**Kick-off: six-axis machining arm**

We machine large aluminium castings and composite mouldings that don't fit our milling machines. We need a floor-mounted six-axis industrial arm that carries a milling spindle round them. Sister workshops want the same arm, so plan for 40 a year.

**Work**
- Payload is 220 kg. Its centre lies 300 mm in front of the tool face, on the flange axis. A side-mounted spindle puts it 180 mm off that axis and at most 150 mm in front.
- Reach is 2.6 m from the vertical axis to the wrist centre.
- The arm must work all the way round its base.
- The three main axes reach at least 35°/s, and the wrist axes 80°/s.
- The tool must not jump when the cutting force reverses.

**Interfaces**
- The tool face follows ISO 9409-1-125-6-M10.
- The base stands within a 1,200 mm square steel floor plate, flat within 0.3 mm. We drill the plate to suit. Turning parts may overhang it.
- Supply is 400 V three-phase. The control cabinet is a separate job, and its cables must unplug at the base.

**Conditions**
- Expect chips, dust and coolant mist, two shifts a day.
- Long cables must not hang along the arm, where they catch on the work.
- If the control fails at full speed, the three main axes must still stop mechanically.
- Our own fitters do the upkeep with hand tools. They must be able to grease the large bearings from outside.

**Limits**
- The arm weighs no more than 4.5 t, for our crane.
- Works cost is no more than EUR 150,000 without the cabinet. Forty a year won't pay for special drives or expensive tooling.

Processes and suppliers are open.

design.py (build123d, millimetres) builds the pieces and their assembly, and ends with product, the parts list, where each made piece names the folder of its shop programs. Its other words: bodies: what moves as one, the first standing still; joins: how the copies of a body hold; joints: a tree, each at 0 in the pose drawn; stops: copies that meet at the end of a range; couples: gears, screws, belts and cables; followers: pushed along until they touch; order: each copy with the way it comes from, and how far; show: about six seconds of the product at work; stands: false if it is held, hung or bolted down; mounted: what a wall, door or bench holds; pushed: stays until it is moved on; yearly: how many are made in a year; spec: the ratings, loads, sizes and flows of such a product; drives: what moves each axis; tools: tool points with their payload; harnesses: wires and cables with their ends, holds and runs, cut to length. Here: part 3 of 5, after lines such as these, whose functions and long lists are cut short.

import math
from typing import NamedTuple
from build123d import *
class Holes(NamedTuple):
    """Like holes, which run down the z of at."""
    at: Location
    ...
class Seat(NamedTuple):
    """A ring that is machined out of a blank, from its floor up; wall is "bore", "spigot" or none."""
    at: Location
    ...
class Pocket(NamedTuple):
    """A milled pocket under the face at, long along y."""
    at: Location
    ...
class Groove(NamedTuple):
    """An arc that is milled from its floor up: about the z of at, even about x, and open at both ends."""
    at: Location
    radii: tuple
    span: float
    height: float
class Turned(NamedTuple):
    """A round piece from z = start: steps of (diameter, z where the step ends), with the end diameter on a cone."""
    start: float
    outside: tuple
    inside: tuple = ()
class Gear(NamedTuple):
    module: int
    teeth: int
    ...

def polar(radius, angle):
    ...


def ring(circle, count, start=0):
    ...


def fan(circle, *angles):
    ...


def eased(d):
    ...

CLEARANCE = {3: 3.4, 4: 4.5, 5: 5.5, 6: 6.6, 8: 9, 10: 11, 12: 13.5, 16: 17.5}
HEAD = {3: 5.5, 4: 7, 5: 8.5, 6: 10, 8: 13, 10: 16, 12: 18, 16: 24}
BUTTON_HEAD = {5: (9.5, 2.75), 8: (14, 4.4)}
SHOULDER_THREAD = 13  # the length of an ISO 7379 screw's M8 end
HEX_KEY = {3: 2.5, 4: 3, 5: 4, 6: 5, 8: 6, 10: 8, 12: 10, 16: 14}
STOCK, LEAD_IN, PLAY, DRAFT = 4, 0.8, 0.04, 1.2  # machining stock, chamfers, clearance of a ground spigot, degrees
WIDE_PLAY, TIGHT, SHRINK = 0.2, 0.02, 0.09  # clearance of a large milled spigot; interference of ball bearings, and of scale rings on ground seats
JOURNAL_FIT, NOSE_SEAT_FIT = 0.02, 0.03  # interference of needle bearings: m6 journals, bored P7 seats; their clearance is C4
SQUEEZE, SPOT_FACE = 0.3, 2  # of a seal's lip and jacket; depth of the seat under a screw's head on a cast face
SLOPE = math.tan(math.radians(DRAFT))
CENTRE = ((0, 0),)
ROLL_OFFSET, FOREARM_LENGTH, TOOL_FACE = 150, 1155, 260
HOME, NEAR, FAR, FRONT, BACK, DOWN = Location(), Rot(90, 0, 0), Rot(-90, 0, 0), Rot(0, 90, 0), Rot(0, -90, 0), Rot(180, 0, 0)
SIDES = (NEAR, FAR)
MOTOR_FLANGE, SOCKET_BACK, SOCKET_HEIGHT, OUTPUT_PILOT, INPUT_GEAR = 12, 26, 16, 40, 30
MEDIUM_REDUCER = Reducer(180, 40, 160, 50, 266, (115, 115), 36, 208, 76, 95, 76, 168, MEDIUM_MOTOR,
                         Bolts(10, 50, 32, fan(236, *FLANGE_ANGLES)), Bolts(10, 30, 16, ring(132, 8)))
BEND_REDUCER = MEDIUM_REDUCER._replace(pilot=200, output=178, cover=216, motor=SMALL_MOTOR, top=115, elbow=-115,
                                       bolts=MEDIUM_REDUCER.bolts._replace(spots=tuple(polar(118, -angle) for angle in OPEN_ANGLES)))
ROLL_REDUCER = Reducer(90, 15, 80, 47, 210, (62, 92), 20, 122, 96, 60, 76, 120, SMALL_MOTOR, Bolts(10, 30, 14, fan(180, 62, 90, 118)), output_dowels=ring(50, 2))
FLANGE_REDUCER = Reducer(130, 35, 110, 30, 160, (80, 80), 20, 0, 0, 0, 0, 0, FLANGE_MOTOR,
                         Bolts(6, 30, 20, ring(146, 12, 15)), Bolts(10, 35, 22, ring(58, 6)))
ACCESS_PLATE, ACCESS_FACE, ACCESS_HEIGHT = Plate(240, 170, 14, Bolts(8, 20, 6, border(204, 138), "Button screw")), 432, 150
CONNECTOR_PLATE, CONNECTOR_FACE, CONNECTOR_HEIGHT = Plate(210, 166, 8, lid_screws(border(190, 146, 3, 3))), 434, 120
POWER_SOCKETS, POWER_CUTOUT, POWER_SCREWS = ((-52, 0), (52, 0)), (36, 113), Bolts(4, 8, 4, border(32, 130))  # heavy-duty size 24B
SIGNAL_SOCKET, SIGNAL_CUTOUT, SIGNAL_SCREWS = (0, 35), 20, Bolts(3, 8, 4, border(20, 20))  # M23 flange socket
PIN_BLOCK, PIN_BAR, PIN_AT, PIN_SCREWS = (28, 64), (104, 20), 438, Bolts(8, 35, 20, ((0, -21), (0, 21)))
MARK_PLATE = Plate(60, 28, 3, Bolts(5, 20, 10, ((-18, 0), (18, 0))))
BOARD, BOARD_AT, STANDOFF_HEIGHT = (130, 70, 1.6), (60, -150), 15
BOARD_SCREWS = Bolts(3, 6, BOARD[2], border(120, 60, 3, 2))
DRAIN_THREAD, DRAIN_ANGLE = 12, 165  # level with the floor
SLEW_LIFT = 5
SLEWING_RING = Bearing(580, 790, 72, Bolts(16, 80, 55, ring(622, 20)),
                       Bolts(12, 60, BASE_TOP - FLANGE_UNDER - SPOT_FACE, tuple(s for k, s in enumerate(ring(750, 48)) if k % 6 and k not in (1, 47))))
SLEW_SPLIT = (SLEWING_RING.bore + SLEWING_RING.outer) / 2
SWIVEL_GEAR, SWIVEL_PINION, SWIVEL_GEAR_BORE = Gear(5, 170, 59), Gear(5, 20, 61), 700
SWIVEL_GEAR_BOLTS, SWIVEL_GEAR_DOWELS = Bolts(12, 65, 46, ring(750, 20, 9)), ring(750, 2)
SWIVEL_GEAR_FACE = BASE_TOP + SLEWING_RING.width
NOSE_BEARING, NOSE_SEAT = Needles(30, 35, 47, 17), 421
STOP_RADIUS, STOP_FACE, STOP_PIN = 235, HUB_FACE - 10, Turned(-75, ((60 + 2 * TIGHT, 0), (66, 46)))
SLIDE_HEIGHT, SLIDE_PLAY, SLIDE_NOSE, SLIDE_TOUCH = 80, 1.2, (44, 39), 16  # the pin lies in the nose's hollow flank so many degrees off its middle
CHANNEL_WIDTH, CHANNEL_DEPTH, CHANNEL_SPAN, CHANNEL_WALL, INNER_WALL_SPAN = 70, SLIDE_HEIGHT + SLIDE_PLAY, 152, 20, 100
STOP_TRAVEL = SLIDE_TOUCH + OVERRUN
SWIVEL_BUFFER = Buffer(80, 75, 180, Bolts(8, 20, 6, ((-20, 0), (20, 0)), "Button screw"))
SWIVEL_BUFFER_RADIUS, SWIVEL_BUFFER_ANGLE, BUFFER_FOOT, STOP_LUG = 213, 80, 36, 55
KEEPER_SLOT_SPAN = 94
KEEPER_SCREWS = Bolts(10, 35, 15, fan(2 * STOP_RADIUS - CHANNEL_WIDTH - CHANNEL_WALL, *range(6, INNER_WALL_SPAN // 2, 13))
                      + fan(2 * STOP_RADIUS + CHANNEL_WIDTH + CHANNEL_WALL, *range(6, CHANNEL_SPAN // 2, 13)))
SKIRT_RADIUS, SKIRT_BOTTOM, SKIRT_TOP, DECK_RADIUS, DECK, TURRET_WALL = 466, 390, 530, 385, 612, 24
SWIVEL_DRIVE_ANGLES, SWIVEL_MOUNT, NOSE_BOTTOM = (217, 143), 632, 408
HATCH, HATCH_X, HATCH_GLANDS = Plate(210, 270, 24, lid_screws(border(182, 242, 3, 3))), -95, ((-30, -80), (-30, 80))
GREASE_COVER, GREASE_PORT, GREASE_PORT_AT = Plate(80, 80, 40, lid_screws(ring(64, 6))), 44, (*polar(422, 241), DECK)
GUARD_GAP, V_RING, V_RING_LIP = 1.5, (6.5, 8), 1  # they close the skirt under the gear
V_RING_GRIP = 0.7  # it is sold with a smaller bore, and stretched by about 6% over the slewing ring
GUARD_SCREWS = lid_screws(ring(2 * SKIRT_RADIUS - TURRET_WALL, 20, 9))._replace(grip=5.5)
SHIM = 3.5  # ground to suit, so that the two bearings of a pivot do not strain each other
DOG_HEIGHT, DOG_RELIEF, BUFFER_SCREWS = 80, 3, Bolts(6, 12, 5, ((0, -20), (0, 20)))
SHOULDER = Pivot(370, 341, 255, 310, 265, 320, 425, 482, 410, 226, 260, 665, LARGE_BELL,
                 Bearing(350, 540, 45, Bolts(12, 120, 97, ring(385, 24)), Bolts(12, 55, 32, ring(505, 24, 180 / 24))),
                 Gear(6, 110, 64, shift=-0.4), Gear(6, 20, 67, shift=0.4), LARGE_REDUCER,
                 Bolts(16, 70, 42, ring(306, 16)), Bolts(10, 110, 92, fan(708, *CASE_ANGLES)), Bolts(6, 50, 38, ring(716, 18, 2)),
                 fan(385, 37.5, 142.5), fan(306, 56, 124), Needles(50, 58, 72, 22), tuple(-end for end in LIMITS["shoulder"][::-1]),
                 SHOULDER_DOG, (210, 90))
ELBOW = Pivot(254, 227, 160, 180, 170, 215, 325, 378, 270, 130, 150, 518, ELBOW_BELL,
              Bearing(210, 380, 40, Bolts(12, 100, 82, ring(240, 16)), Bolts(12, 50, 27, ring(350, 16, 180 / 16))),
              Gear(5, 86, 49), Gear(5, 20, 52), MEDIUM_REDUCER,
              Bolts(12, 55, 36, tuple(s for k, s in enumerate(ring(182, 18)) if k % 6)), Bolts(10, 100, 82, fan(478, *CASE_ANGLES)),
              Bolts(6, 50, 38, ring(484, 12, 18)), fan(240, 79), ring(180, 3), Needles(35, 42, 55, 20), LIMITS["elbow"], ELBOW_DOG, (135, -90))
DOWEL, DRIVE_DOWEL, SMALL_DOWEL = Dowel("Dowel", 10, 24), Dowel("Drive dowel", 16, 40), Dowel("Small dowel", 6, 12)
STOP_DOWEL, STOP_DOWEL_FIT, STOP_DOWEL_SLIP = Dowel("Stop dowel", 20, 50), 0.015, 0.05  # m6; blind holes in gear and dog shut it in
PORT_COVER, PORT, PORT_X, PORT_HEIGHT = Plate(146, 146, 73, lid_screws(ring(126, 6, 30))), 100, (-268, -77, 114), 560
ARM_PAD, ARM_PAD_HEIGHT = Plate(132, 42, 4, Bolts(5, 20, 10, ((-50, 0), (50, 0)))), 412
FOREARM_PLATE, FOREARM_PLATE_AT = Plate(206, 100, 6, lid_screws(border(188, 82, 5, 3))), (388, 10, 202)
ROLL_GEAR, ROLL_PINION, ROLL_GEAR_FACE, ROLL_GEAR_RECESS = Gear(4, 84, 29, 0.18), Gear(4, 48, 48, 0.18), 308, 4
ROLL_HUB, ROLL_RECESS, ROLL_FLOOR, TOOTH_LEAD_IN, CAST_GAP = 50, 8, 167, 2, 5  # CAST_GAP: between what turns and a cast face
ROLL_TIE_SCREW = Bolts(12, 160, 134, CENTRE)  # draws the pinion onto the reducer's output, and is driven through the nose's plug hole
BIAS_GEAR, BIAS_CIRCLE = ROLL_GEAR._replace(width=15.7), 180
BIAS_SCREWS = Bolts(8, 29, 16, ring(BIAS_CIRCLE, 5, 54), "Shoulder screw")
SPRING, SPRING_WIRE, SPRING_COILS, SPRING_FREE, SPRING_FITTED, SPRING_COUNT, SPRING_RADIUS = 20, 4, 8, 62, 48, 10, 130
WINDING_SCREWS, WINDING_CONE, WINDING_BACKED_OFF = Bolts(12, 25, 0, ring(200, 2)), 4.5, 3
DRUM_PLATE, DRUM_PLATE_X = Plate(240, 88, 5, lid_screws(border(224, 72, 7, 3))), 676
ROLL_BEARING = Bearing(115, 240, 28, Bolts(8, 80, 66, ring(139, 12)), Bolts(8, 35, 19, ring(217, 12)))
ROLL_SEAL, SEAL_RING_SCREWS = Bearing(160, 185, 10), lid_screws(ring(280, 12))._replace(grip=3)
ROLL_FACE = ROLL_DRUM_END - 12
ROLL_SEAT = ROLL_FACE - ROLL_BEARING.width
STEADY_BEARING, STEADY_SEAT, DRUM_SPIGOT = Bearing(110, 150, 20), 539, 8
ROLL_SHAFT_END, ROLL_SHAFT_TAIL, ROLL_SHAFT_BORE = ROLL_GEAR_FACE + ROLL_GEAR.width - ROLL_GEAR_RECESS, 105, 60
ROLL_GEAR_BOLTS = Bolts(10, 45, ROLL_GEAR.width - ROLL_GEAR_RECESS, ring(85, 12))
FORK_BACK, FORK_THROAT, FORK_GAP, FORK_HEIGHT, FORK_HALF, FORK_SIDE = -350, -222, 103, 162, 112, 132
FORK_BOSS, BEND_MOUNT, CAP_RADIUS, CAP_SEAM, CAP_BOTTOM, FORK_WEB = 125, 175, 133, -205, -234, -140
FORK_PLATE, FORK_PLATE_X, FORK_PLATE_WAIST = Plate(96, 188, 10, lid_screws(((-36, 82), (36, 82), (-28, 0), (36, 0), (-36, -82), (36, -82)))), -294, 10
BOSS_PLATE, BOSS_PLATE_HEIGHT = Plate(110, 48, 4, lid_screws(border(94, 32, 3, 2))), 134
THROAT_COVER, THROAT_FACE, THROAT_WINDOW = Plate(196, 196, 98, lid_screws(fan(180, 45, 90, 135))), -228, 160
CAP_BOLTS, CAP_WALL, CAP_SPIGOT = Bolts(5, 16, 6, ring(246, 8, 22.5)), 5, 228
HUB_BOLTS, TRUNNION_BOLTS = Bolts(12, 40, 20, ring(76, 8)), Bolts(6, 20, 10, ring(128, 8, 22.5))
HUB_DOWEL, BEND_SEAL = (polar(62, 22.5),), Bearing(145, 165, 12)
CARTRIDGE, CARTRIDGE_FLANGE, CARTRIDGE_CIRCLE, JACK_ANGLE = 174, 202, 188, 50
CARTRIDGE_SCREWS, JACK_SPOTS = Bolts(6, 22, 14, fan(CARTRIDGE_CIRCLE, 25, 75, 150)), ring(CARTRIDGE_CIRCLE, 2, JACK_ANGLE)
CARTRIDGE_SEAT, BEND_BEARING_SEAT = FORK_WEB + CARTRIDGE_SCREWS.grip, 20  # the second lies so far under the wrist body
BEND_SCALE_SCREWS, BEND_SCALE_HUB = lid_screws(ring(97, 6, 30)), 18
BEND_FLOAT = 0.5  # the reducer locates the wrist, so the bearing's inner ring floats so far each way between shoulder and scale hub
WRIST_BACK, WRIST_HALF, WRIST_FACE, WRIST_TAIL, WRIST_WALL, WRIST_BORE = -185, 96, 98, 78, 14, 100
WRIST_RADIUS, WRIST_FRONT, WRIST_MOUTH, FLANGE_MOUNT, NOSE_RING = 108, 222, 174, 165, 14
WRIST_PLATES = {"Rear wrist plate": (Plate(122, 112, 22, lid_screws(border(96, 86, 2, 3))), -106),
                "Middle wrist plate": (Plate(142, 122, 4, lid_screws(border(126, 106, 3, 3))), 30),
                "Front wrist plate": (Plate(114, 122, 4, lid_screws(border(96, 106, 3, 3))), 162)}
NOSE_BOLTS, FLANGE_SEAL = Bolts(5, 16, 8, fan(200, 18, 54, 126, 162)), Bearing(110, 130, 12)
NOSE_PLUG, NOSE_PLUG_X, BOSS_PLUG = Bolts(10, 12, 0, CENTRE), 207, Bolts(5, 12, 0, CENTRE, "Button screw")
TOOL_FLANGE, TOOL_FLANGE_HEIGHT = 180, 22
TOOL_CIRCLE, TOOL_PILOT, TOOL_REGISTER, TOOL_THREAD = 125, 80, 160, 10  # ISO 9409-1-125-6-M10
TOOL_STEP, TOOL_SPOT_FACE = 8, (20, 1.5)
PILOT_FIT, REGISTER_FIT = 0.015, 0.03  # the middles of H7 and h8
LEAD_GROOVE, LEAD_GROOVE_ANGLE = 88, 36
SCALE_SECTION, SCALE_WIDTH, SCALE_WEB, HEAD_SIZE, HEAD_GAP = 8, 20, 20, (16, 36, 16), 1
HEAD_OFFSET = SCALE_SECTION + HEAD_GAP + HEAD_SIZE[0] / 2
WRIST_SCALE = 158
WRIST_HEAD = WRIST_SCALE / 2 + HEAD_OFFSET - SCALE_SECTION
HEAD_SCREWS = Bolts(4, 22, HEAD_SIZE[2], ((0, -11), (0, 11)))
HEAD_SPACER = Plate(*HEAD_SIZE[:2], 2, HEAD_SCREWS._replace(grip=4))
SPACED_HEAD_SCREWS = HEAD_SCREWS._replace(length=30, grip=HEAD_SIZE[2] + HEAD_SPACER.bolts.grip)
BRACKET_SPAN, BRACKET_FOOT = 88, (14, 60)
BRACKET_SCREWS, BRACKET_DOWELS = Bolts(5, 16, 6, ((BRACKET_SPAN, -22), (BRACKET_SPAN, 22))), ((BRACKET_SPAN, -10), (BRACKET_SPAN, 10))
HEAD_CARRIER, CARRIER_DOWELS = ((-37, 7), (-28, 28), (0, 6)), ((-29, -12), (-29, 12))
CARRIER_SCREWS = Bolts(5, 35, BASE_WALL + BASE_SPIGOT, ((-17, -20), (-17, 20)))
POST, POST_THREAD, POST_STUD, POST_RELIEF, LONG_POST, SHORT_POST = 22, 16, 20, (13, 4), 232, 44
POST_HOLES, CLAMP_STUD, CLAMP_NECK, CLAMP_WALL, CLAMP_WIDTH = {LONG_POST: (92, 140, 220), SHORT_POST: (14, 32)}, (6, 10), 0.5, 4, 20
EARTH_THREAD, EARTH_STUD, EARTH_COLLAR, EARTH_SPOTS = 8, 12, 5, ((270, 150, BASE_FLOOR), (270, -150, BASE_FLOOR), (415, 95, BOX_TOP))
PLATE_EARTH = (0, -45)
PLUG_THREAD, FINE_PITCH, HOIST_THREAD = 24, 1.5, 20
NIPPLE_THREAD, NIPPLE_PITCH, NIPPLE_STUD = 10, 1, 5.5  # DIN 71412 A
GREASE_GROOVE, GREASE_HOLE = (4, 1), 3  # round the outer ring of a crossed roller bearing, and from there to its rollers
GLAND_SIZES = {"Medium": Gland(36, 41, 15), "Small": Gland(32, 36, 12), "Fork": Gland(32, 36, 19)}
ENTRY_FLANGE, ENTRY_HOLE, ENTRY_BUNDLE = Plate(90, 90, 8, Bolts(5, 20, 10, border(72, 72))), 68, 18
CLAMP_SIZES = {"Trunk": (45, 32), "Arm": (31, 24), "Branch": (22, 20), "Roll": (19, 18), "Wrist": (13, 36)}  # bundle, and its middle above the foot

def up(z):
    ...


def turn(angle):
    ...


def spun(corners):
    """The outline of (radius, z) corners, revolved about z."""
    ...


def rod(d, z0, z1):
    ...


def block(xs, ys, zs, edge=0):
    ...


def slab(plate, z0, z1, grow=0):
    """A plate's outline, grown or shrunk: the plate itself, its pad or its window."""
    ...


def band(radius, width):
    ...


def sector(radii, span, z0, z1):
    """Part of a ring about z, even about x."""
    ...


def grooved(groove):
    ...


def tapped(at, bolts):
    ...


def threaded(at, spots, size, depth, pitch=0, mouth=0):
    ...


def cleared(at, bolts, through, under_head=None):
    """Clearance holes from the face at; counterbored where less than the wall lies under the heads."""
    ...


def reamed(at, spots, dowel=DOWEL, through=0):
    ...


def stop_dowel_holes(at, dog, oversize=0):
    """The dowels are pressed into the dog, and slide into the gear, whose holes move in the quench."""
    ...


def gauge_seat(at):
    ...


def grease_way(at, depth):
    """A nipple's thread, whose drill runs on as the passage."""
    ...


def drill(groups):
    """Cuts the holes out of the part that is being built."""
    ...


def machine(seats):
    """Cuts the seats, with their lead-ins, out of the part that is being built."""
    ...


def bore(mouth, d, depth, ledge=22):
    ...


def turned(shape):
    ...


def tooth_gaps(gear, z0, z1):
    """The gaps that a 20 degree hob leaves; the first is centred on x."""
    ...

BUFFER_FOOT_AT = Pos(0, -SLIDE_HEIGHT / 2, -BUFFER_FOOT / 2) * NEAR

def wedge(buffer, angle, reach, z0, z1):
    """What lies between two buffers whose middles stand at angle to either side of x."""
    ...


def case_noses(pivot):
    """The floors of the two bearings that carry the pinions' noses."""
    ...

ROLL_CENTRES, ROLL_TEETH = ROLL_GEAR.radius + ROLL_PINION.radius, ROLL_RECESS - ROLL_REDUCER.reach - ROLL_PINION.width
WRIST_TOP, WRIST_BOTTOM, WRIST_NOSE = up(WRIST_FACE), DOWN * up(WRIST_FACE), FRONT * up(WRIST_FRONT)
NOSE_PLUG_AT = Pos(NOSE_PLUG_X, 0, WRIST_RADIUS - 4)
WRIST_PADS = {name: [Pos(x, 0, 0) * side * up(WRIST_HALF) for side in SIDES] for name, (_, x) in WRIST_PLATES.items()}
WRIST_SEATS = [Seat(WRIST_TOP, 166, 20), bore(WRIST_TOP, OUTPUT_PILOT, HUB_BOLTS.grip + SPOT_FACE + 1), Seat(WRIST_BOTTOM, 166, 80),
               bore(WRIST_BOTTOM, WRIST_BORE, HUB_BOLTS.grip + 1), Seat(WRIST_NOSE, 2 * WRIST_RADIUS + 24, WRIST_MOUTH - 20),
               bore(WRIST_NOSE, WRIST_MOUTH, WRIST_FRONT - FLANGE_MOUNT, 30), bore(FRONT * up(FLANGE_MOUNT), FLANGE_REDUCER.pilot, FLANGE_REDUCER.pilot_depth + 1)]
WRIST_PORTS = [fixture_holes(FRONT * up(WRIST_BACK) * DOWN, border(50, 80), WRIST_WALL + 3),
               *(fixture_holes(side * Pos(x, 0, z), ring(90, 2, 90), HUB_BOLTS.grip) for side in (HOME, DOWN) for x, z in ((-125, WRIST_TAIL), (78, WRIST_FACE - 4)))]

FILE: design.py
WRIST_HOLES = [cleared(WRIST_TOP * DOWN * up(HUB_BOLTS.grip + SPOT_FACE), HUB_BOLTS, HUB_BOLTS.grip + SPOT_FACE), reamed(WRIST_TOP, HUB_DOWEL),
               gauge_seat(NOSE_PLUG_AT * Pos(-30, 0)), tapped(WRIST_BOTTOM, TRUNNION_BOLTS), tapped(WRIST_NOSE, NOSE_BOLTS),
               tapped(FRONT * up(FLANGE_MOUNT), FLANGE_REDUCER.bolts), threaded(NOSE_PLUG_AT, CENTRE, NOSE_PLUG.size, 25),
               *(threaded(pad, plate.bolts.spots, plate.bolts.size, 11) for name, (plate, _) in WRIST_PLATES.items() for pad in WRIST_PADS[name])]


def wrist_body():
    with BuildPart() as tail:
        add(block((WRIST_BACK, 0), (1 - WRIST_HALF, WRIST_HALF - 1), (-WRIST_TAIL, WRIST_TAIL)))
        fillet(tail.edges().filter_by(Axis.Y).group_by(Axis.X)[0], 36)
        chamfer([e for e in tail.edges() if abs(e.center().Y) > 90 and e.center().X < -1], 14)
    with BuildPart() as body:
        add(FRONT * spun([(0, 84), (WRIST_RADIUS - 18, 84), (WRIST_RADIUS, 112, 20), (WRIST_RADIUS, WRIST_FRONT + STOCK), (0, WRIST_FRONT + STOCK)]))
        add(block((0, 300), (1 - WRIST_HALF, WRIST_HALF - 1), (4 - WRIST_RADIUS, WRIST_RADIUS - 4)), mode=Mode.INTERSECT)
        add([side * rod(2 * CAP_RADIUS + 54, FORK_GAP - 3, WRIST_RADIUS + 1) for side in (HOME, DOWN)], mode=Mode.SUBTRACT)
        add(block((-88, 130), (2 - WRIST_HALF, WRIST_HALF - 2), (4 - WRIST_FACE, WRIST_FACE - 4), 24))
        add(tail.part)
        add(rod(158, -WRIST_FACE - STOCK, WRIST_FACE + STOCK))
        add([pad * slab(WRIST_PLATES[name][0], -24, 0, 1) for name, pads in WRIST_PADS.items() for pad in pads])
    return body.part


def wrist_room():
    half, high, mouth, pilot = WRIST_HALF - WRIST_WALL - 4, WRIST_FACE - HUB_BOLTS.grip, WRIST_MOUTH / 2 - STOCK, FLANGE_REDUCER.pilot / 2 - STOCK
    with BuildPart() as room:
        add(block((-72, FLANGE_MOUNT - 20), (-half, half), (-high, high - SPOT_FACE), 28))
        add(block((WRIST_BACK + WRIST_WALL, 0), (2 - half, half - 2), (WRIST_WALL - WRIST_TAIL, WRIST_TAIL - WRIST_WALL), 24))
        add(FRONT * spun([(0, 100), (pilot, 100), (pilot, FLANGE_MOUNT + STOCK), (mouth, FLANGE_MOUNT + STOCK), (mouth, WRIST_FRONT + 20), (0, WRIST_FRONT + 20)]))
        add([rod(OUTPUT_PILOT - 2 * STOCK, 0, WRIST_FACE + 20), rod(WRIST_BORE - 2 * STOCK, -WRIST_FACE - 20, 0)])
        add(FRONT * Pos(*polar(LEAD_GROOVE, LEAD_GROOVE_ANGLE)) * rod(20, 115, WRIST_FRONT - 6))
        add([pad * slab(WRIST_PLATES[name][0], -30, 10, -22) for name in list(WRIST_PLATES)[:2] for pad in WRIST_PADS[name]])
        add(block((FLANGE_MOUNT + 16, WRIST_FRONT - 18), (-WRIST_HALF - 16, WRIST_HALF + 16), (-30, 30), 6))
    return room.part


def make_wrist_body():
    with BuildPart() as body:
        add(wrist_body())
        add(wrist_room(), mode=Mode.SUBTRACT)
        machine(WRIST_SEATS)
        drill(WRIST_PORTS + WRIST_HOLES)
    return body.part


# ---------------------------------------------------------------- trunnions, shafts and flanges

def trunnion_shape(pivot, geared):
    """Spigot, seal collar and bearing journal; the near one carries shim and scale, the far one runs on to carry the gear."""
    shoulder, end = (pivot.seat, pivot.gear_face) if geared else (pivot.seat - SHIM, pivot.scale_face)
    steps = ((pivot.hub_bore - PLAY, pivot.hub_face), (pivot.collar, shoulder), (pivot.bearing.bore - PLAY, end), (pivot.spigot - PLAY, end + 16))[:3 + geared]
    return Turned(pivot.hub_face - 20, steps, ((pivot.bore, steps[-1][1]),))


def trunnion_holes(pivot, geared):
    foot, end = up(pivot.hub_face) * DOWN, up(pivot.gear_face)
    through = cleared(foot, pivot.bearing.inner_bolts, pivot.seat - pivot.hub_face)
    if geared:
        return [through, tapped(end, pivot.gear_bolts), reamed(foot, pivot.hub_dowels, DRIVE_DOWEL, pivot.seat - pivot.hub_face),
                reamed(end, pivot.gear_dowels, DRIVE_DOWEL)]
    return [through, tapped(up(pivot.scale_face), pivot.scale_bolts), gauge_seat(turn(240) * Pos(pivot.bore / 2 + 11, 0, pivot.scale_face))]


def trunnion_blank(geared):
    """A shoulder trunnion as cast, drafted both ways from the underside of its collar; it is clamped by a rib in its bore."""
    start, ((spigot, z0), *steps), ((hole, end),) = trunnion_shape(SHOULDER, geared)
    z0 -= STOCK
    corners = [(hole / 2, start - STOCK), (spigot / 2 + STOCK - 1, start - STOCK), (spigot / 2 + STOCK, z0)]
    for d, z1 in steps:
        corners += [(d / 2 + STOCK, z0), (d / 2 + STOCK - SLOPE * (z1 + STOCK - z0), z1 + STOCK)]
        z0 = z1 + STOCK
    rib = [(hole / 2, start + 28, -3), (hole / 2 - 22, start + 28, -3), (hole / 2 - 22, start + 8, -3), (hole / 2, start + 8, -3)]
    return spun([*corners, (hole / 2, end + STOCK), *rib])


def trunnion_seats(geared):
    start, ((spigot, z0), *steps), ((hole, end),) = trunnion_shape(SHOULDER, geared)
    wide = SHOULDER.collar
    seats = [Seat(up(start) * DOWN, spigot + 12, hole - 6), Seat(up(z0) * DOWN, wide + 14, spigot, z0 - start, "spigot"), Seat(up(end), steps[-1][0] + 12, hole - 6)]
    walls, z0 = [], z0 - 1
    for d, z1 in steps:
        walls.insert(0, Seat(up(z0), wide + 14, d, z1 - z0, "spigot"))
        wide, z0 = d, z1
    return seats + walls


TRUNNION_FIXTURE = Holes(up(SHOULDER.hub_face + 8), ring(SHOULDER.bore - 22, 6), CLEARANCE[6], 21)


def shoulder_trunnion(geared):
    with BuildPart() as trunnion:
        add(trunnion_blank(geared))
        machine(trunnion_seats(geared))
        drill([TRUNNION_FIXTURE, *trunnion_holes(SHOULDER, geared)])
    return trunnion.part


def make_shoulder_trunnion():
    return shoulder_trunnion(False)


def make_shoulder_gear_trunnion():
    return shoulder_trunnion(True)


def turned_piece(shape, holes=(), gaps=()):
    with BuildPart() as piece:
        add(turned(shape))
        if gaps:
            add(gaps, mode=Mode.SUBTRACT)
        if holes:
            drill(holes)
    return piece.part


def make_elbow_trunnion():
    return turned_piece(trunnion_shape(ELBOW, False), trunnion_holes(ELBOW, False))


def make_elbow_gear_trunnion():
    return turned_piece(trunnion_shape(ELBOW, True), trunnion_holes(ELBOW, True))


def shim(pivot):
    bolts = pivot.bearing.inner_bolts
    with BuildPart() as washer:
        with BuildSketch():
            Circle(pivot.collar / 2)
            Circle(pivot.bearing.bore / 2 + 0.5, mode=Mode.SUBTRACT)
            with Locations(*bolts.spots):
                Circle(CLEARANCE[bolts.size] / 2, mode=Mode.SUBTRACT)
        extrude(amount=SHIM)
    return washer.part


def make_shoulder_shim():
    return shim(SHOULDER)


def make_elbow_shim():
    return shim(ELBOW)


ROLL_SHAFT = Turned(ROLL_SHAFT_END, ((ROLL_SHAFT_TAIL - PLAY, STEADY_SEAT - 44), (STEADY_BEARING.bore + TIGHT, STEADY_SEAT), (119, ROLL_SEAT - 20),
                                     (160, ROLL_SEAT), (ROLL_BEARING.bore - PLAY / 2, ROLL_FACE + 14)), ((ROLL_SHAFT_BORE, ROLL_FACE + 14),))
ROLL_SHAFT_HOLES = [tapped(up(ROLL_SHAFT_END) * DOWN, ROLL_GEAR_BOLTS), threaded(up(ROLL_SEAT), ROLL_BEARING.inner_bolts.spots, 8, 23)]

HUB_FOOT = WRIST_FACE - BEND_MOUNT
BEND_HUB = Turned(HUB_FOOT - 8, ((OUTPUT_PILOT - PLAY / 2, HUB_FOOT), (156, -BEND_REDUCER.reach), (OUTPUT_PILOT - PLAY / 2, 6 - BEND_REDUCER.reach)))
BEND_HUB_HOLES = [cleared(up(HUB_FOOT) * DOWN, BEND_REDUCER.output_bolts, -HUB_FOOT - BEND_REDUCER.reach),
                  threaded(up(HUB_FOOT) * DOWN, HUB_BOLTS.spots, HUB_BOLTS.size, 31), reamed(up(HUB_FOOT) * turn(90) * DOWN, tuple((x, -y) for x, y in HUB_DOWEL))]

TRUNNION_END = BEND_BEARING_SEAT + STEADY_BEARING.width + BEND_FLOAT + BEND_SCALE_HUB
WRIST_TRUNNION = Turned(-12, ((WRIST_BORE - PLAY / 2, 0), (BEND_SEAL.bore, 18), (116, BEND_BEARING_SEAT - BEND_FLOAT),
                              (STEADY_BEARING.bore - PLAY / 2, TRUNNION_END)), ((84, TRUNNION_END),))
WRIST_CLAMP_AT = Pos(WRIST_TRUNNION.inside[0][0] / 2, 0, 40) * BACK

WRIST_TRUNNION_HOLES = [cleared(up(18), TRUNNION_BOLTS, 18), threaded(WRIST_CLAMP_AT * DOWN * up(13), CENTRE, CLAMP_STUD[0], 16),
                        tapped(up(TRUNNION_END), BEND_SCALE_SCREWS)]

CARTRIDGE_TOP = FORK_GAP + CARTRIDGE_SEAT
CARTRIDGE_SHAPE = Turned(CARTRIDGE_TOP, ((CARTRIDGE, 0), (CARTRIDGE_FLANGE, CARTRIDGE_SCREWS.grip)),
                         ((BEND_SEAL.outer, CARTRIDGE_TOP + BEND_SEAL.width), (BEND_SEAL.bore + 1, WRIST_FACE + BEND_BEARING_SEAT + CARTRIDGE_SEAT),
                          (STEADY_BEARING.outer - TIGHT, CARTRIDGE_SCREWS.grip)))
BEND_HEAD = up(CARTRIDGE_SCREWS.grip) * turn(100) * Pos(WRIST_HEAD, 0)
# A clamp in one jacking thread holds the harness where its loop round axis 5 begins
CAP_CLAMP_AT = up(CARTRIDGE_SCREWS.grip - CLAMP_NECK) * turn(JACK_ANGLE) * Pos(-CARTRIDGE_CIRCLE / 2, 0)
CARTRIDGE_HOLES = [cleared(up(CARTRIDGE_SCREWS.grip), CARTRIDGE_SCREWS, CARTRIDGE_SCREWS.grip), tapped(BEND_HEAD, HEAD_SCREWS),
                   threaded(up(CARTRIDGE_SCREWS.grip), JACK_SPOTS, CARTRIDGE_SCREWS.size, CARTRIDGE_SCREWS.grip + 3)]

SEAL_RING = Turned(-11, ((ROLL_BEARING.outer, 0), (296, SEAL_RING_SCREWS.grip)),
                   ((ROLL_SEAL.outer, ROLL_SEAL.width - 11), (ROLL_SEAL.bore + 2, SEAL_RING_SCREWS.grip)))
SEAL_RING_HOLES = [cleared(up(SEAL_RING_SCREWS.grip), SEAL_RING_SCREWS, SEAL_RING_SCREWS.grip)]

FLANGE_HUB = FLANGE_MOUNT + FLANGE_REDUCER.reach
TOOL_FLANGE_SHAPE = Turned(FLANGE_HUB - 6, ((OUTPUT_PILOT - PLAY, FLANGE_HUB), (FLANGE_SEAL.bore, TOOL_FACE - TOOL_FLANGE_HEIGHT),
                                            (TOOL_FLANGE + 8, TOOL_FACE - 2 * TOOL_STEP), (TOOL_FLANGE, TOOL_FACE - TOOL_STEP), (TOOL_REGISTER - REGISTER_FIT, TOOL_FACE)),
                           ((0, FLANGE_HUB + FLANGE_REDUCER.output_bolts.grip), (TOOL_PILOT + PILOT_FIT, TOOL_FACE)))
TOOL_FLANGE_HOLES = [cleared(up(FLANGE_HUB) * DOWN, FLANGE_REDUCER.output_bolts, FLANGE_REDUCER.output_bolts.grip),
                     threaded(up(TOOL_FACE), ring(TOOL_CIRCLE, 2, 30) + ring(TOOL_CIRCLE, 2, 90), TOOL_THREAD, 13),
                     threaded(up(TOOL_FACE), ring(TOOL_CIRCLE, 2, 150), TOOL_THREAD, 13)._replace(sink_d=TOOL_SPOT_FACE[0], sink=TOOL_SPOT_FACE[1]),
                     reamed(up(TOOL_FACE), ring(TOOL_CIRCLE, 1))]

FLANGE_HEAD = turn(LEAD_GROOVE_ANGLE + 48) * Pos(FLANGE_SEAL.bore / 2 + HEAD_OFFSET, 0, -4) * DOWN
NOSE_RING_SHAPE = Turned(-4, ((eased(WRIST_MOUTH), 0), (215, NOSE_RING)), ((FLANGE_SEAL.bore + 8, NOSE_RING - FLANGE_SEAL.width), (FLANGE_SEAL.outer, NOSE_RING)))
NOSE_RING_HOLES = [cleared(up(NOSE_RING), NOSE_BOLTS, NOSE_RING), tapped(FLANGE_HEAD, SPACED_HEAD_SCREWS)]

CAP_DEPTH = CAP_SEAM - CAP_BOTTOM
WRIST_CAP = Turned(-5, ((eased(CAP_SPIGOT), 0), (2 * CAP_RADIUS, 5), (2 * CAP_RADIUS, CAP_DEPTH, 222)), ((216, 6), (216, CAP_DEPTH - CAP_WALL, 190), (0, CAP_DEPTH)))
WRIST_CAP_HOLES = [cleared(up(CAP_DEPTH), CAP_BOLTS, CAP_DEPTH)]


def make_roll_shaft():
    return turned_piece(ROLL_SHAFT, ROLL_SHAFT_HOLES)


def make_seal_ring():
    return turned_piece(SEAL_RING, SEAL_RING_HOLES)


def make_stop_pin():
    return turned_piece(STOP_PIN)


def make_bend_hub():
    return turned_piece(BEND_HUB, BEND_HUB_HOLES)


def make_wrist_trunnion():
    return turned_piece(WRIST_TRUNNION, WRIST_TRUNNION_HOLES)


def make_bend_cartridge():
    return turned_piece(CARTRIDGE_SHAPE, CARTRIDGE_HOLES)


def make_tool_flange():
    return turned_piece(TOOL_FLANGE_SHAPE, TOOL_FLANGE_HOLES)


def make_nose_ring():
    return turned_piece(NOSE_RING_SHAPE, NOSE_RING_HOLES)


def make_wrist_cap():
    return turned_piece(WRIST_CAP, WRIST_CAP_HOLES)


def post_shape(length):
    return Turned(-POST_STUD, ((POST_THREAD, 0), (POST, length)))


def post_holes(length):
    """Cross holes for the tommy bar, and then for a clamp's stud."""
    return [threaded(Pos(POST / 2, 0, z) * FRONT, CENTRE, CLAMP_STUD[0], POST + 3) for z in POST_HOLES[length]]


def cable_post(length):
    d, width = POST_RELIEF
    with BuildPart() as holder:
        add(turned(post_shape(length)))
        add(up(-width) * make_ring(d, POST, width), mode=Mode.SUBTRACT)
        drill(post_holes(length))
    return holder.part


def make_long_cable_post():
    return cable_post(LONG_POST)


def make_short_cable_post():
    return cable_post(SHORT_POST)


# ---------------------------------------------------------------- gears


def pinion_shape(pinion, reducer, start, nose, floor):
    """A journal in the nose bearing that stands on floor, teeth, a neck in which the hob runs out, and a flange for the reducer's output."""
    flange = 2 * math.hypot(*reducer.output_bolts.spots[0]) + 24
    return Turned(floor, ((nose.bore + JOURNAL_FIT, floor + nose.width), (nose.raceway - 1, start), (pinion.tip, start + pinion.width),
                          (2 * pinion.radius - 3 * pinion.module, -reducer.reach - reducer.output_bolts.grip),
                          (flange, -reducer.reach), (OUTPUT_PILOT - PLAY, 6 - reducer.reach)))


def pinion_holes(reducer):
    face, flange = up(-reducer.reach), reducer.output_bolts.grip
    return [cleared(face, reducer.output_bolts, flange), reamed(face, tuple((x, -y) for x, y in reducer.output_dowels), DRIVE_DOWEL, flange)]


def pivot_pinion(pivot):
    return pivot.pinion, pivot.reducer, pivot.gear_face - 0.5 - pivot.mount, pivot.nose_bearing, case_noses(pivot)[0].position.Z - pivot.mount


SWIVEL_PINION_SIZES = SWIVEL_PINION, MEDIUM_REDUCER, SWIVEL_GEAR_FACE - 1 - SWIVEL_MOUNT, NOSE_BEARING, NOSE_SEAT - SWIVEL_MOUNT
ROLL_PINION_SHAPE = Turned(-ROLL_REDUCER.reach - ROLL_TIE_SCREW.grip,
                           ((NOSE_BEARING.bore + JOURNAL_FIT, -ROLL_FLOOR), (NOSE_BEARING.raceway - 1, 8 - ROLL_FLOOR), (ROLL_HUB, ROLL_TEETH),
                            (ROLL_PINION.tip, ROLL_TEETH + ROLL_PINION.width - TOOTH_LEAD_IN),
                            (ROLL_PINION.tip, ROLL_TEETH + ROLL_PINION.width, 2 * ROLL_PINION.radius)),
                           ((0, -ROLL_REDUCER.reach), (ROLL_REDUCER.output + PLAY, ROLL_TEETH + ROLL_PINION.width)))
ROLL_PINION_HOLES = [cleared(up(-ROLL_REDUCER.reach), ROLL_TIE_SCREW, ROLL_TIE_SCREW.grip), reamed(up(-ROLL_REDUCER.reach), ROLL_REDUCER.output_dowels, DRIVE_DOWEL)]


def flanged_pinion(pinion, reducer, start, nose, floor):
    return turned_piece(pinion_shape(pinion, reducer, start, nose, floor), pinion_holes(reducer), tooth_gaps(pinion, start - 1, start + pinion.width + 1))


def make_swivel_pinion():
    return flanged_pinion(*SWIVEL_PINION_SIZES)


def make_shoulder_pinion():
    return flanged_pinion(*pivot_pinion(SHOULDER))


def make_elbow_pinion():
    return flanged_pinion(*pivot_pinion(ELBOW))


def make_roll_pinion():
    return turned_piece(ROLL_PINION_SHAPE, ROLL_PINION_HOLES, tooth_gaps(ROLL_PINION, ROLL_TEETH - 1, 0))


class Wheel(NamedTuple):
    """A ring gear that is cut from plate."""
    gear: Gear
    bore: int
    holes: list
    fixture_circle: int
    recess: int = 0
    pockets: tuple = ()

    @property
    def fixture(self):
        return Holes(up(self.gear.width), ring(self.fixture_circle, 5, 18), 9, self.gear.width + 1)

    @property
    def seats(self):
        top = up(self.gear.width)
        return [bore(top, self.recess, ROLL_GEAR_RECESS, 32)] if self.recess else [bore(DOWN, self.bore, self.gear.width + 0.8)]


def pivot_wheel(pivot):
    holes = [cleared(up(pivot.gear.width), pivot.gear_bolts, pivot.gear.width), reamed(DOWN, pivot.gear_dowels, DRIVE_DOWEL, pivot.gear.width),
             *(cleared(at * up(pivot.gear.width), pivot.dog.bolts, pivot.gear.width) for at in pivot.dogs_at),
             *(stop_dowel_holes(at * DOWN, pivot.dog, STOP_DOWEL_SLIP) for at in pivot.dogs_at)]
    return Wheel(pivot.gear, pivot.spigot, holes, 2 * pivot.gear.radius - 90)


SWIVEL_WHEEL = Wheel(SWIVEL_GEAR, SWIVEL_GEAR_BORE, [cleared(up(SWIVEL_GEAR.width), SWIVEL_GEAR_BOLTS, SWIVEL_GEAR.width),
                                                     reamed(DOWN, SWIVEL_GEAR_DOWELS, through=SWIVEL_GEAR.width)], 790)
SPRING_SPOTS = [turn(54 + 360 * k / SPRING_COUNT) * Pos(SPRING_RADIUS, 0) for k in range(SPRING_COUNT)]


def spring_pockets(face):
    """Each spring seats with one end in the roll gear and with the other in the bias gear. The springs are laid in free,
    with the bias gear turned back; a pin spanner in its fixture holes then winds it until the shoulder screws enter."""
    length = SPRING_FREE + 1
    return tuple(Pocket(spot * face * Pos(0, (length - SPRING_FITTED) / 2), SPRING + 6, length, SPRING / 2 + 0.2) for spot in SPRING_SPOTS)


ROLL_WHEEL = Wheel(ROLL_GEAR, ROLL_SHAFT_BORE, [cleared(up(ROLL_GEAR_BOLTS.grip), ROLL_GEAR_BOLTS, ROLL_GEAR_BOLTS.grip), tapped(up(ROLL_GEAR.width), BIAS_SCREWS),
                                                Holes(up(ROLL_GEAR.width), WINDING_SCREWS.spots, 5, 6, mouth=WINDING_SCREWS.size)],
                   BIAS_CIRCLE, ROLL_SHAFT_TAIL, spring_pockets(up(ROLL_GEAR.width)))
BIAS_WHEEL = Wheel(BIAS_GEAR, ROLL_SHAFT_TAIL, [Holes(up(BIAS_GEAR.width), BIAS_SCREWS.spots, 12, BIAS_GEAR.width + 1),
                                                threaded(up(BIAS_GEAR.width), WINDING_SCREWS.spots, WINDING_SCREWS.size, 20)],
                   BIAS_CIRCLE, pockets=spring_pockets(DOWN))


def ring_gear(wheel):
    with BuildPart() as gear:
        with BuildSketch():
            Circle(wheel.gear.tip / 2)
            Circle(wheel.bore / 2 - (0 if wheel.recess else STOCK), mode=Mode.SUBTRACT)
        extrude(amount=wheel.gear.width)
        machine(wheel.seats)
        for pocket in wheel.pockets:
            with BuildSketch(Plane(pocket.at)):
                RectangleRounded(pocket.width, pocket.length, pocket.corner)
            extrude(amount=-pocket.depth, mode=Mode.SUBTRACT)
        drill([wheel.fixture, *wheel.holes])
        add(tooth_gaps(wheel.gear, -1, wheel.gear.width + 1), mode=Mode.SUBTRACT, clean=False)
    return gear.part


def make_swivel_gear():
    return ring_gear(SWIVEL_WHEEL)


def make_shoulder_gear():
    return ring_gear(pivot_wheel(SHOULDER))


def make_elbow_gear():
    return ring_gear(pivot_wheel(ELBOW))


def make_roll_gear():
    return ring_gear(ROLL_WHEEL)


def make_bias_gear():
    return ring_gear(BIAS_WHEEL)


def make_bias_spring():
    return make_ring(SPRING - 2 * SPRING_WIRE, SPRING, SPRING_FITTED)


# ---------------------------------------------------------------- end stops

def buffer_pads(dog):
    return [turn(side * dog.angle) * Pos(dog.radius, -side * dog.buffer.length / 2, dog.buffer.height / 2 - dog.depth) * facing for side, facing in zip((-1, 1), SIDES)]


def dog_holes(dog):
    return [tapped(HOME, dog.bolts), stop_dowel_holes(HOME, dog), *(tapped(pad, dog.buffer.bolts) for pad in buffer_pads(dog))]


def dog_fixture(dog):
    """Two holes through the nose, by which it is screwed to the machine's table"""
    return Holes(HOME, tuple((dog.radius + side * dog.buffer.width / 4, 0) for side in (1, -1)), 9, dog.depth + 1)


def dog_relief(pivot):
    """The step that clears the bearing."""
    dog = pivot.dog
    return Groove(up(-DOG_HEIGHT) * DOWN, (dog.radii[0] - DOG_RELIEF, pivot.bearing.outer / 2 + DOG_RELIEF), dog.span + 2, dog.depth - DOG_HEIGHT)


def dog_blank(dog):
    with BuildPart() as blank:
        add(sector(dog.radii, dog.span, -dog.depth, 0))
        add(wedge(dog.buffer, dog.angle, (dog.radii[1] - 20, dog.radius + dog.buffer.width / 2), -dog.depth, 0))
        fillet(blank.edges().filter_by(Axis.Z), 4)
    return blank.part


def stop_dog(pivot):
    with BuildPart() as dog:
        add(dog_blank(pivot.dog))
        add(grooved(dog_relief(pivot)), mode=Mode.SUBTRACT)
        drill(dog_holes(pivot.dog) + [dog_fixture(pivot.dog)] * (pivot is SHOULDER))
    return dog.part


def make_stop_dog():
    return stop_dog(SHOULDER)


def make_elbow_stop_dog():
    return stop_dog(ELBOW)


def make_stop_dowel():
    with BuildPart() as dowel:
        add(rod(STOP_DOWEL.d + STOP_DOWEL_FIT, 0, STOP_DOWEL.length))
        chamfer(dowel.edges().filter_by(GeomType.CIRCLE), LEAD_IN)
    return dowel.part


def make_stop_slide():
    """Drafted both ways from its underside; each end meets its buffer squarely."""
    (nose_width, nose_depth), pin = SLIDE_NOSE, STOP_PIN.outside[-1][0]
    middle = SWIVEL_BUFFER_ANGLE - STOP_TRAVEL
    with BuildPart() as slide:
        with BuildSketch() as body:
            SlotArc(Edge.make_circle(STOP_RADIUS, start_angle=-middle, end_angle=middle), CHANNEL_WIDTH - 2 * SLIDE_PLAY)
            with Locations(*(turn(side * middle) * Pos(STOP_RADIUS, 0) for side in (1, -1))):
                Rectangle(2 * CHANNEL_WIDTH, SWIVEL_BUFFER.length, mode=Mode.SUBTRACT)
            fillet(body.vertices().filter_by(lambda v: abs(v.Y) > 1), 5)
        extrude(amount=SLIDE_HEIGHT, taper=DRAFT)
        with BuildSketch(Plane(DOWN)) as nose:
            SlotArc(Edge.make_circle(STOP_RADIUS, start_angle=-SLIDE_TOUCH, end_angle=SLIDE_TOUCH), nose_width)
            with Locations(*fan(2 * STOP_RADIUS, SLIDE_TOUCH)):
                Circle(pin / 2, mode=Mode.SUBTRACT)
            fillet(nose.vertices().filter_by(lambda v: abs(v.Y) > 1), 2)
        extrude(amount=nose_depth, taper=DRAFT)
    return slide.part


KEEPER_HOLES = [cleared(up(KEEPER_SCREWS.grip), KEEPER_SCREWS, KEEPER_SCREWS.grip)]


def make_stop_keeper():
    """It closes the channel from below; the slide's nose hangs through its slot."""
    with BuildPart() as keeper:
        add(sector(band(STOP_RADIUS - 1, CHANNEL_WIDTH + 2 * CHANNEL_WALL), CHANNEL_SPAN, 0, KEEPER_SCREWS.grip))
        add(sector(band(STOP_RADIUS, SLIDE_NOSE[0] + 6), KEEPER_SLOT_SPAN, 0, KEEPER_SCREWS.grip), mode=Mode.SUBTRACT)
        fillet(keeper.edges().filter_by(Axis.Z), 6)
        drill(KEEPER_HOLES)
    return keeper.part


# ---------------------------------------------------------------- plates and small pieces

def flat_plate(plate, *cutouts):
    with BuildPart() as sheet:
        add(slab(plate, 0, plate.bolts.grip))
        with Locations(*plate.bolts.spots):
            Hole(CLEARANCE[plate.bolts.size] / 2)
        for cutout in cutouts:
            add(cutout, mode=Mode.SUBTRACT)
    return sheet.part


def make_access_plate():
    return flat_plate(ACCESS_PLATE)


def make_skirt_guard():
    with BuildPart() as guard:
        with BuildSketch():
            Circle(SKIRT_RADIUS - 3)
            Circle(SLEWING_RING.outer / 2 + GUARD_GAP, mode=Mode.SUBTRACT)
            with Locations(*GUARD_SCREWS.spots):
                Circle(CLEARANCE[GUARD_SCREWS.size] / 2, mode=Mode.SUBTRACT)
        extrude(amount=GUARD_SCREWS.grip)
    return guard.part


HATCH_HOLES = [threaded(up(HATCH.bolts.grip), HATCH_GLANDS, GLAND_SIZES["Medium"].thread, 8, FINE_PITCH)]


def make_hatch():
    with BuildPart() as hatch:
        add(flat_plate(HATCH))
        drill(HATCH_HOLES)
    return hatch.part


def make_port_cover():
    return flat_plate(PORT_COVER)


def make_grease_cover():
    return flat_plate(GREASE_COVER)


def make_arm_pad():
    return flat_plate(ARM_PAD)


def make_zero_mark():
    return flat_plate(MARK_PLATE)


def make_forearm_plate():
    return flat_plate(FOREARM_PLATE)


def make_drum_plate():
    return flat_plate(DRUM_PLATE)


def make_boss_plate():
    return flat_plate(BOSS_PLATE)


def make_throat_cover():
    return flat_plate(THROAT_COVER)


def make_rear_wrist_plate():
    return flat_plate(WRIST_PLATES["Rear wrist plate"][0])


def make_middle_wrist_plate():
    return flat_plate(WRIST_PLATES["Middle wrist plate"][0])


def make_front_wrist_plate():
    return flat_plate(WRIST_PLATES["Front wrist plate"][0])


def make_fork_plate():
    return flat_plate(FORK_PLATE, Pos(FORK_PLATE_WAIST - FORK_PLATE.length / 2 - 200, 0) * rod(400, -1, 10))


GLAND_PLATE_HOLES = [threaded(up(FORK_PLATE.bolts.grip), CENTRE, GLAND_SIZES["Small"].thread, 8, FINE_PITCH)]
CONNECTOR_PLATE_HOLES = [threaded(Pos(*at, CONNECTOR_PLATE.bolts.grip), screws.spots, screws.size, 6)
                         for at, screws in (*((at, POWER_SCREWS) for at in POWER_SOCKETS), (SIGNAL_SOCKET, SIGNAL_SCREWS))]
CONNECTOR_PLATE_HOLES.append(threaded(Pos(*PLATE_EARTH, CONNECTOR_PLATE.bolts.grip), CENTRE, EARTH_THREAD, 7))


def make_fork_gland_plate():
    with BuildPart() as plate:
        add(make_fork_plate())
        drill(GLAND_PLATE_HOLES)
    return plate.part


def make_connector_plate():
    with BuildPart() as plate:
        add(flat_plate(CONNECTOR_PLATE))
        with BuildSketch():
            with Locations(*POWER_SOCKETS):
                RectangleRounded(*POWER_CUTOUT, 3)
            with Locations(SIGNAL_SOCKET):
                Circle(SIGNAL_CUTOUT / 2)
        extrude(amount=CONNECTOR_PLATE.bolts.grip, mode=Mode.SUBTRACT)
        drill(CONNECTOR_PLATE_HOLES)
    return plate.part


BRACKET_HOLES = [threaded(up(BRACKET_SCREWS.grip), HEAD_SCREWS.spots, HEAD_SCREWS.size, 8), reamed(DOWN, BRACKET_DOWELS, SMALL_DOWEL)]


def make_head_bracket():
    with BuildPart() as bracket:
        with BuildSketch():
            with Locations((BRACKET_SPAN / 2 + 1, 0)):
                RectangleRounded(BRACKET_SPAN + BRACKET_FOOT[0] + 2, BRACKET_FOOT[1] + 2, 3)
            with Locations(*BRACKET_SCREWS.spots):
                Circle(CLEARANCE[BRACKET_SCREWS.size] / 2, mode=Mode.SUBTRACT)
        extrude(amount=BRACKET_SCREWS.grip)
        drill(BRACKET_HOLES)
    return bracket.part


CARRIER_TOP = up(HEAD_CARRIER[2][1])
CARRIER_HOLES = [*(threaded(CARRIER_TOP, screws.spots, screws.size, 8) for screws in (HEAD_SCREWS, CARRIER_SCREWS)), reamed(DOWN, CARRIER_DOWELS, SMALL_DOWEL)]


def make_head_carrier():
    with BuildPart() as plate:
        add(block(*HEAD_CARRIER))
        fillet(plate.edges().filter_by(Axis.Z), 6)
        drill(CARRIER_HOLES)
    return plate.part


def make_head_spacer():
    return flat_plate(HEAD_SPACER)


PIN_HOLES = [cleared(up(PIN_SCREWS.grip), PIN_SCREWS, PIN_SCREWS.grip)]


def make_index_pin():
    """The bar that stands out at the turret ring."""
    with BuildPart() as pin:
        with BuildSketch() as tee:
            Rectangle(*PIN_BLOCK)
            Rectangle(*PIN_BAR, align=(Align.MIN, Align.CENTER))
            fillet(tee.vertices(), 4)
        extrude(amount=PIN_SCREWS.grip)
        drill(PIN_HOLES)
    return pin.part


def make_sensor_board():
    with BuildPart() as board:
        with BuildSketch():
            Rectangle(*BOARD[:2])
            with Locations(*BOARD_SCREWS.spots):
                Circle(1.6, mode=Mode.SUBTRACT)
        extrude(amount=BOARD[2])
    return board.part


# ---------------------------------------------------------------- bought units

def hexagon(across, z0, z1):
    with BuildPart() as prism:
        with BuildSketch(Plane.XY.offset(z0)):
            RegularPolygon(across / 2, 6, major_radius=False)
        extrude(amount=z1 - z0)
    return prism.part


def make_screw(kind, size, length):
    r = size / 2
    if kind == "Shoulder screw":
        return make_shoulder_screw(size, length)
    if kind == "Button screw":
        (wide, high), key = BUTTON_HEAD[size], HEX_KEY[size] - 1
        head = [(wide / 2, 0), (wide / 2, 0.3 * high), (0.26 * wide, high), (0, high)]
    else:
        wide, high, key = HEAD[size], size, HEX_KEY[size]
        head = [(wide / 2, 0), (wide / 2, 0.9 * high), (wide / 2 - 0.1 * high, high), (0, high)]
    with BuildPart() as screw:
        add(spun([(0, -length), (r - 0.5, -length), (r, 0.5 - length), (r, 0), *head]))
        add(hexagon(key, 0.45 * high, high), mode=Mode.SUBTRACT)
    return screw.part


def make_shoulder_screw(size, length):
    with BuildPart() as screw:
        add(stepped(0, -length, (size, SHOULDER_THREAD - length), (size + 2, 0), (2 * size, 7)))
        add(hexagon(5, 3, 7), mode=Mode.SUBTRACT)
    return screw.part


def make_plug(size, length, key):
    with BuildPart() as plug:
        add(rod(size, -length, 0))
        add(hexagon(key, -length / 2, 0), mode=Mode.SUBTRACT)
    return plug.part


def make_standoff():
    with BuildPart() as standoff:
        add([hexagon(5.5, 0, STANDOFF_HEIGHT), rod(3, -6, 0)])
        add(rod(3, STANDOFF_HEIGHT - 7, STANDOFF_HEIGHT), mode=Mode.SUBTRACT)
    return standoff.part


def make_gland(size):
    thread, across, bundle = GLAND_SIZES[size]
    with BuildPart() as gland:
        add([rod(thread, -9, 0), hexagon(across, 0, 5), spun([(0, 5), (across / 2 - 1, 5), (across / 2 - 1, 24, 3), (0, 24)])])
        add(rod(bundle, -10, 25), mode=Mode.SUBTRACT)
    return gland.part


def make_gland_nut(size):
    with BuildPart() as nut:
        add(hexagon(GLAND_SIZES[size].across, 0, 5))
        Hole(GLAND_SIZES[size].thread / 2)
    return nut.part


def make_entry_flange():
    with BuildPart() as entry:
        add([flat_plate(ENTRY_FLANGE), rod(ENTRY_BUNDLE + 20, 0, 18)])
        Hole(ENTRY_BUNDLE / 2)
    return entry.part


def make_clamp(size):
    """A rubber-lined clamp on a stud; its hinge and its screw are not drawn"""
    bundle, height = CLAMP_SIZES[size]
    with BuildPart() as clamp:
        add([rod(CLAMP_STUD[0], -CLAMP_STUD[1], CLAMP_NECK), hexagon(10, CLAMP_NECK, height),
             up(height) * FAR * rod(bundle + 2 * CLAMP_WALL, -CLAMP_WIDTH / 2, CLAMP_WIDTH / 2)])
        add(up(height) * FAR * rod(bundle, -CLAMP_WIDTH, CLAMP_WIDTH), mode=Mode.SUBTRACT)
    return clamp.part


def buffer_block(buffer):
    with BuildPart() as body:
        Box(buffer.width, buffer.height, buffer.length, align=(Align.CENTER, Align.CENTER, Align.MIN))
        chamfer(body.edges().group_by(Axis.Z)[-1], 2)
    return body.part


def make_buffer(buffer):
    with BuildPart() as pad:
        add(buffer_block(buffer))
        drill([cleared(up(buffer.length), buffer.bolts, buffer.length)])
    return pad.part


def make_swivel_buffer():
    """Its plate is an angle, whose foot is screwed to the lug from below."""
    across, plate = band(0, SWIVEL_BUFFER.width), SWIVEL_BUFFER.bolts.grip
    with BuildPart() as pad:
        add(buffer_block(SWIVEL_BUFFER))
        add(block(across, (-SLIDE_HEIGHT / 2 - plate, 0), (0, plate)))
        add(BUFFER_FOOT_AT * block(across, band(0, BUFFER_FOOT), (0, plate)))
        drill([cleared(BUFFER_FOOT_AT * up(plate), SWIVEL_BUFFER.bolts, plate)])
    return pad.part

def make_grease_nipple():
    with BuildPart() as nipple:
        add([rod(NIPPLE_THREAD, -NIPPLE_STUD, 0), hexagon(11, 0, 3), spun([(0, 3), (3.5, 3), (2.3, 5.5), (3.3, 7.5, 1), (2, 10), (0, 10)])])
        Hole(1)
    return nipple.part


def make_drain_plug():
    with BuildPart() as plug:
        add([rod(DRAIN_THREAD, -10, 0), hexagon(17, 0, 6)])
        Hole(2)
    return plug.part


def make_winding_screw():
    r, length = WINDING_SCREWS.size / 2, WINDING_SCREWS.length
    with BuildPart() as screw:
        add(spun([(0, 0), (r, 0), (r, WINDING_CONE - length), (r - WINDING_CONE, -length), (0, -length)]))
        add(hexagon(6, -8, 0), mode=Mode.SUBTRACT)
    return screw.part


def make_lock_nut():
    with BuildPart() as nut:
        add(hexagon(18, 0, 6))
        Hole(WINDING_SCREWS.size / 2)
    return nut.part


def make_earth_stud():
    with BuildPart() as terminal:
        add([rod(EARTH_THREAD, -EARTH_STUD, 18), hexagon(13, 0, EARTH_COLLAR), hexagon(13, EARTH_COLLAR + 1.5, EARTH_COLLAR + 8)])
    return terminal.part


def make_hoist_ring():
    with BuildPart() as hoist:
        add([rod(HOIST_THREAD, -30, 0), spun([(0, 0), (28, 0), (28, 24, 5), (0, 24)]), hexagon(27, 24, 34)])
        add(up(12) * Rot(0, -35, 0) * Pos(34, 0) * Solid.make_torus(30, 7))
    return hoist.part


def make_ring(inside, outside, width):
    return spun([(inside / 2, 0), (outside / 2, 0), (outside / 2, width), (inside / 2, width)])


def make_swivel_scale():
    return make_ring(SLEWING_RING.bore - 2 * SCALE_SECTION, SLEWING_RING.bore - WIDE_PLAY / 2, SCALE_WIDTH)


def make_flange_scale():
    return make_ring(FLANGE_SEAL.bore - SHRINK, FLANGE_SEAL.bore + 2 * SCALE_SECTION, SCALE_WIDTH)


def make_pivot_scale(pivot):
    """A scale ring with a web, which is screwed to the trunnion's end."""
    r, web = pivot.bearing.bore / 2, pivot.scale_bolts.grip
    with BuildPart() as flange:
        add(spun([(r - SCALE_WEB, 0), (r, 0), (r, web - SCALE_WIDTH), (r + SCALE_SECTION, web - SCALE_WIDTH), (r + SCALE_SECTION, web), (r - SCALE_WEB, web)]))
        drill([cleared(up(web), pivot.scale_bolts, web)])
    return flange.part


def make_swivel_seal():
    """A V-ring: its body grips the slewing ring, and its lip presses on the guard at z = 0."""
    r, (section, width) = SLEWING_RING.outer / 2 - V_RING_GRIP, V_RING
    return spun([(r, width), (r + section, width), (r + section, 3), (r + 3, 3), (r + section + 0.5, 0.6), (r + section - 0.5, -V_RING_LIP), (r, 3)])


def make_seal(shaft, seat, width):
    """A radial shaft seal: a case, and a lip on the shaft."""
    r, big = shaft / 2 - SQUEEZE, seat / 2 + SQUEEZE
    return spun([(big, 0), (big, width), (r + 2, width), (r, 4), (r, 2), (r + 4, 2), (r + 5, width - 3), (big - 3, width - 3), (big - 3, 0)])


def make_wrist_scale():
    r, rim_radius = (STEADY_BEARING.bore + TIGHT - SHRINK) / 2, WRIST_SCALE / 2
    return spun([(r, 0), (r + 5, 0), (r + 5, 3), (rim_radius, 3), (rim_radius, SCALE_WIDTH - 3), (r + 5, SCALE_WIDTH - 3), (r + 5, SCALE_WIDTH), (r, SCALE_WIDTH)])


def make_read_head():
    with BuildPart() as head:
        Box(*HEAD_SIZE, align=(Align.CENTER, Align.CENTER, Align.MIN))
        drill([cleared(up(HEAD_SIZE[2]), HEAD_SCREWS, HEAD_SIZE[2])])
    return head.part


def make_swivel_read_head():
    """A head for the inside of a ring: its face follows the scale."""
    reach = SLEWING_RING.bore / 2 - SCALE_SECTION - HEAD_GAP
    with BuildPart() as head:
        add(make_read_head())
        add(Pos(HEAD_SIZE[0] / 2 - reach, 0) * sector((reach, reach + HEAD_OFFSET), 20, -1, HEAD_SIZE[2] + 1), mode=Mode.SUBTRACT)
    return head.part


def make_bend_scale():
    """A scale ring whose hub slips over the trunnion, with a web for the screws."""
    r, rim_radius, hole, web = STEADY_BEARING.bore / 2, WRIST_SCALE / 2, WRIST_TRUNNION.inside[0][0] / 2, BEND_SCALE_SCREWS.grip
    with BuildPart() as flange:
        add(spun([(hole, 0), (r, 0), (r, -BEND_SCALE_HUB), (r + 5, -BEND_SCALE_HUB), (r + 5, 3 - BEND_SCALE_HUB), (rim_radius, 3 - BEND_SCALE_HUB),
                  (rim_radius, -1), (r + 5, -1), (r + 5, web), (hole, web, -1)]))
        drill([cleared(up(web), BEND_SCALE_SCREWS, web)])
    return flange.part


def make_needle_ring(bearing, inner):
    """The needles are drawn as a collar of the outer ring"""
    raceway, width = bearing.raceway / 2, bearing.width
    if inner:
        return spun([(bearing.bore / 2, 0, -0.3), (raceway, 0, -LEAD_IN), (raceway, width, -LEAD_IN), (bearing.bore / 2, width, -0.3)])
    return spun([(raceway + 1, 0), (bearing.outer / 2, 0, -0.6), (bearing.outer / 2, width, -0.6), (raceway + 1, width),
                 (raceway + 1, width - 2), (raceway + PLAY, width - 2), (raceway + PLAY, 2), (raceway + 1, 2)])


def make_race(bearing, inner):
    """One ring of a bearing; the rolling elements are drawn as a collar of the inner ring"""
    pitch, width, depth = (bearing.bore + bearing.outer) / 4, bearing.width, min((bearing.outer - bearing.bore) / 10, 4)
    if inner:
        edge, bolts = bearing.bore / 2, bearing.inner_bolts
        track = [(pitch - depth, 0), (pitch - depth, 2), (pitch + depth - PLAY, 2), (pitch + depth - PLAY, width - 2), (pitch - depth, width - 2), (pitch - depth, width)]
    else:
        edge, bolts, track = bearing.outer / 2, bearing.outer_bolts, [(pitch + depth, 0), (pitch + depth, width)]
    chamfered = edge + (0.6 if inner else -0.6)
    with BuildPart() as race:
        add(spun([*track, (chamfered, width), (edge, width - 0.6), (edge, 0.6), (chamfered, 0)]))
        if bolts:
            drill([cleared(up(width), bolts, width, width - bolts.size - 1)])
        if bolts and not inner:
            wide, deep = GREASE_GROOVE
            add(up((width - wide) / 2) * make_ring(bearing.outer - 2 * deep, bearing.outer + 2, wide), mode=Mode.SUBTRACT)
            drill([Holes(turn(angle) * Pos(edge, 0, width / 2) * FRONT, CENTRE, GREASE_HOLE, edge - pitch) for angle in (45, 225)])
    return race.part


SLEW_GREASE_WAYS = [grease_way(turn(angle) * Pos(SLEWING_RING.outer / 2, 0, SLEWING_RING.width / 2) * FRONT, 11) for angle in range(0, 360, 90)]
SLEW_THREADS = [tapped(DOWN, SLEWING_RING.outer_bolts), tapped(up(SLEWING_RING.width), SWIVEL_GEAR_BOLTS), *SLEW_GREASE_WAYS]


def make_slewing_race(inner):
    split_radius, width = SLEW_SPLIT / 2, SLEWING_RING.width
    track = [(split_radius, width / 2 - 12), (split_radius + 12, width / 2), (split_radius, width / 2 + 12)]
    with BuildPart() as race:
        if inner:
            corners = [(split_radius, SLEW_LIFT), *track, (split_radius, width + SLEW_LIFT)]
            add(spun([*((r - PLAY, z) for r, z in corners), (SLEWING_RING.bore / 2, width + SLEW_LIFT), (SLEWING_RING.bore / 2, SLEW_LIFT)]))
            drill([cleared(up(SLEW_LIFT) * DOWN, SLEWING_RING.inner_bolts, width)])
        else:
            lip = (SWIVEL_GEAR_BORE - PLAY) / 2
            add(spun([(split_radius, 0), *track, (split_radius, width + 4), (lip, width + 4), (lip, width), (SLEWING_RING.outer / 2, width), (SLEWING_RING.outer / 2, 0)]))
            drill([*SLEW_THREADS, reamed(up(width), SWIVEL_GEAR_DOWELS)])
            drill([Holes(port.at, CENTRE, GREASE_HOLE, SLEWING_RING.outer / 2 - split_radius) for port in SLEW_GREASE_WAYS])
    return race.part


def motor_core(motor, grow):
    """Rotor and shaft; grown, their room in the stator."""
    r, core = motor.shaft / 2 + grow, 0.26 * motor.side + grow
    return spun([(0, -motor.shaft_length), (r, -motor.shaft_length), (r, 30 - grow), (core, 30 - grow), (core, 0.7 * motor.length + grow),
                 (r, 0.7 * motor.length + grow), (r, motor.length - 20 + grow), (0, motor.length - 20 + grow)])


def motor_socket(motor):
    return Pos(motor.side / 2 + SOCKET_HEIGHT, 0, motor.length - SOCKET_BACK) * FRONT
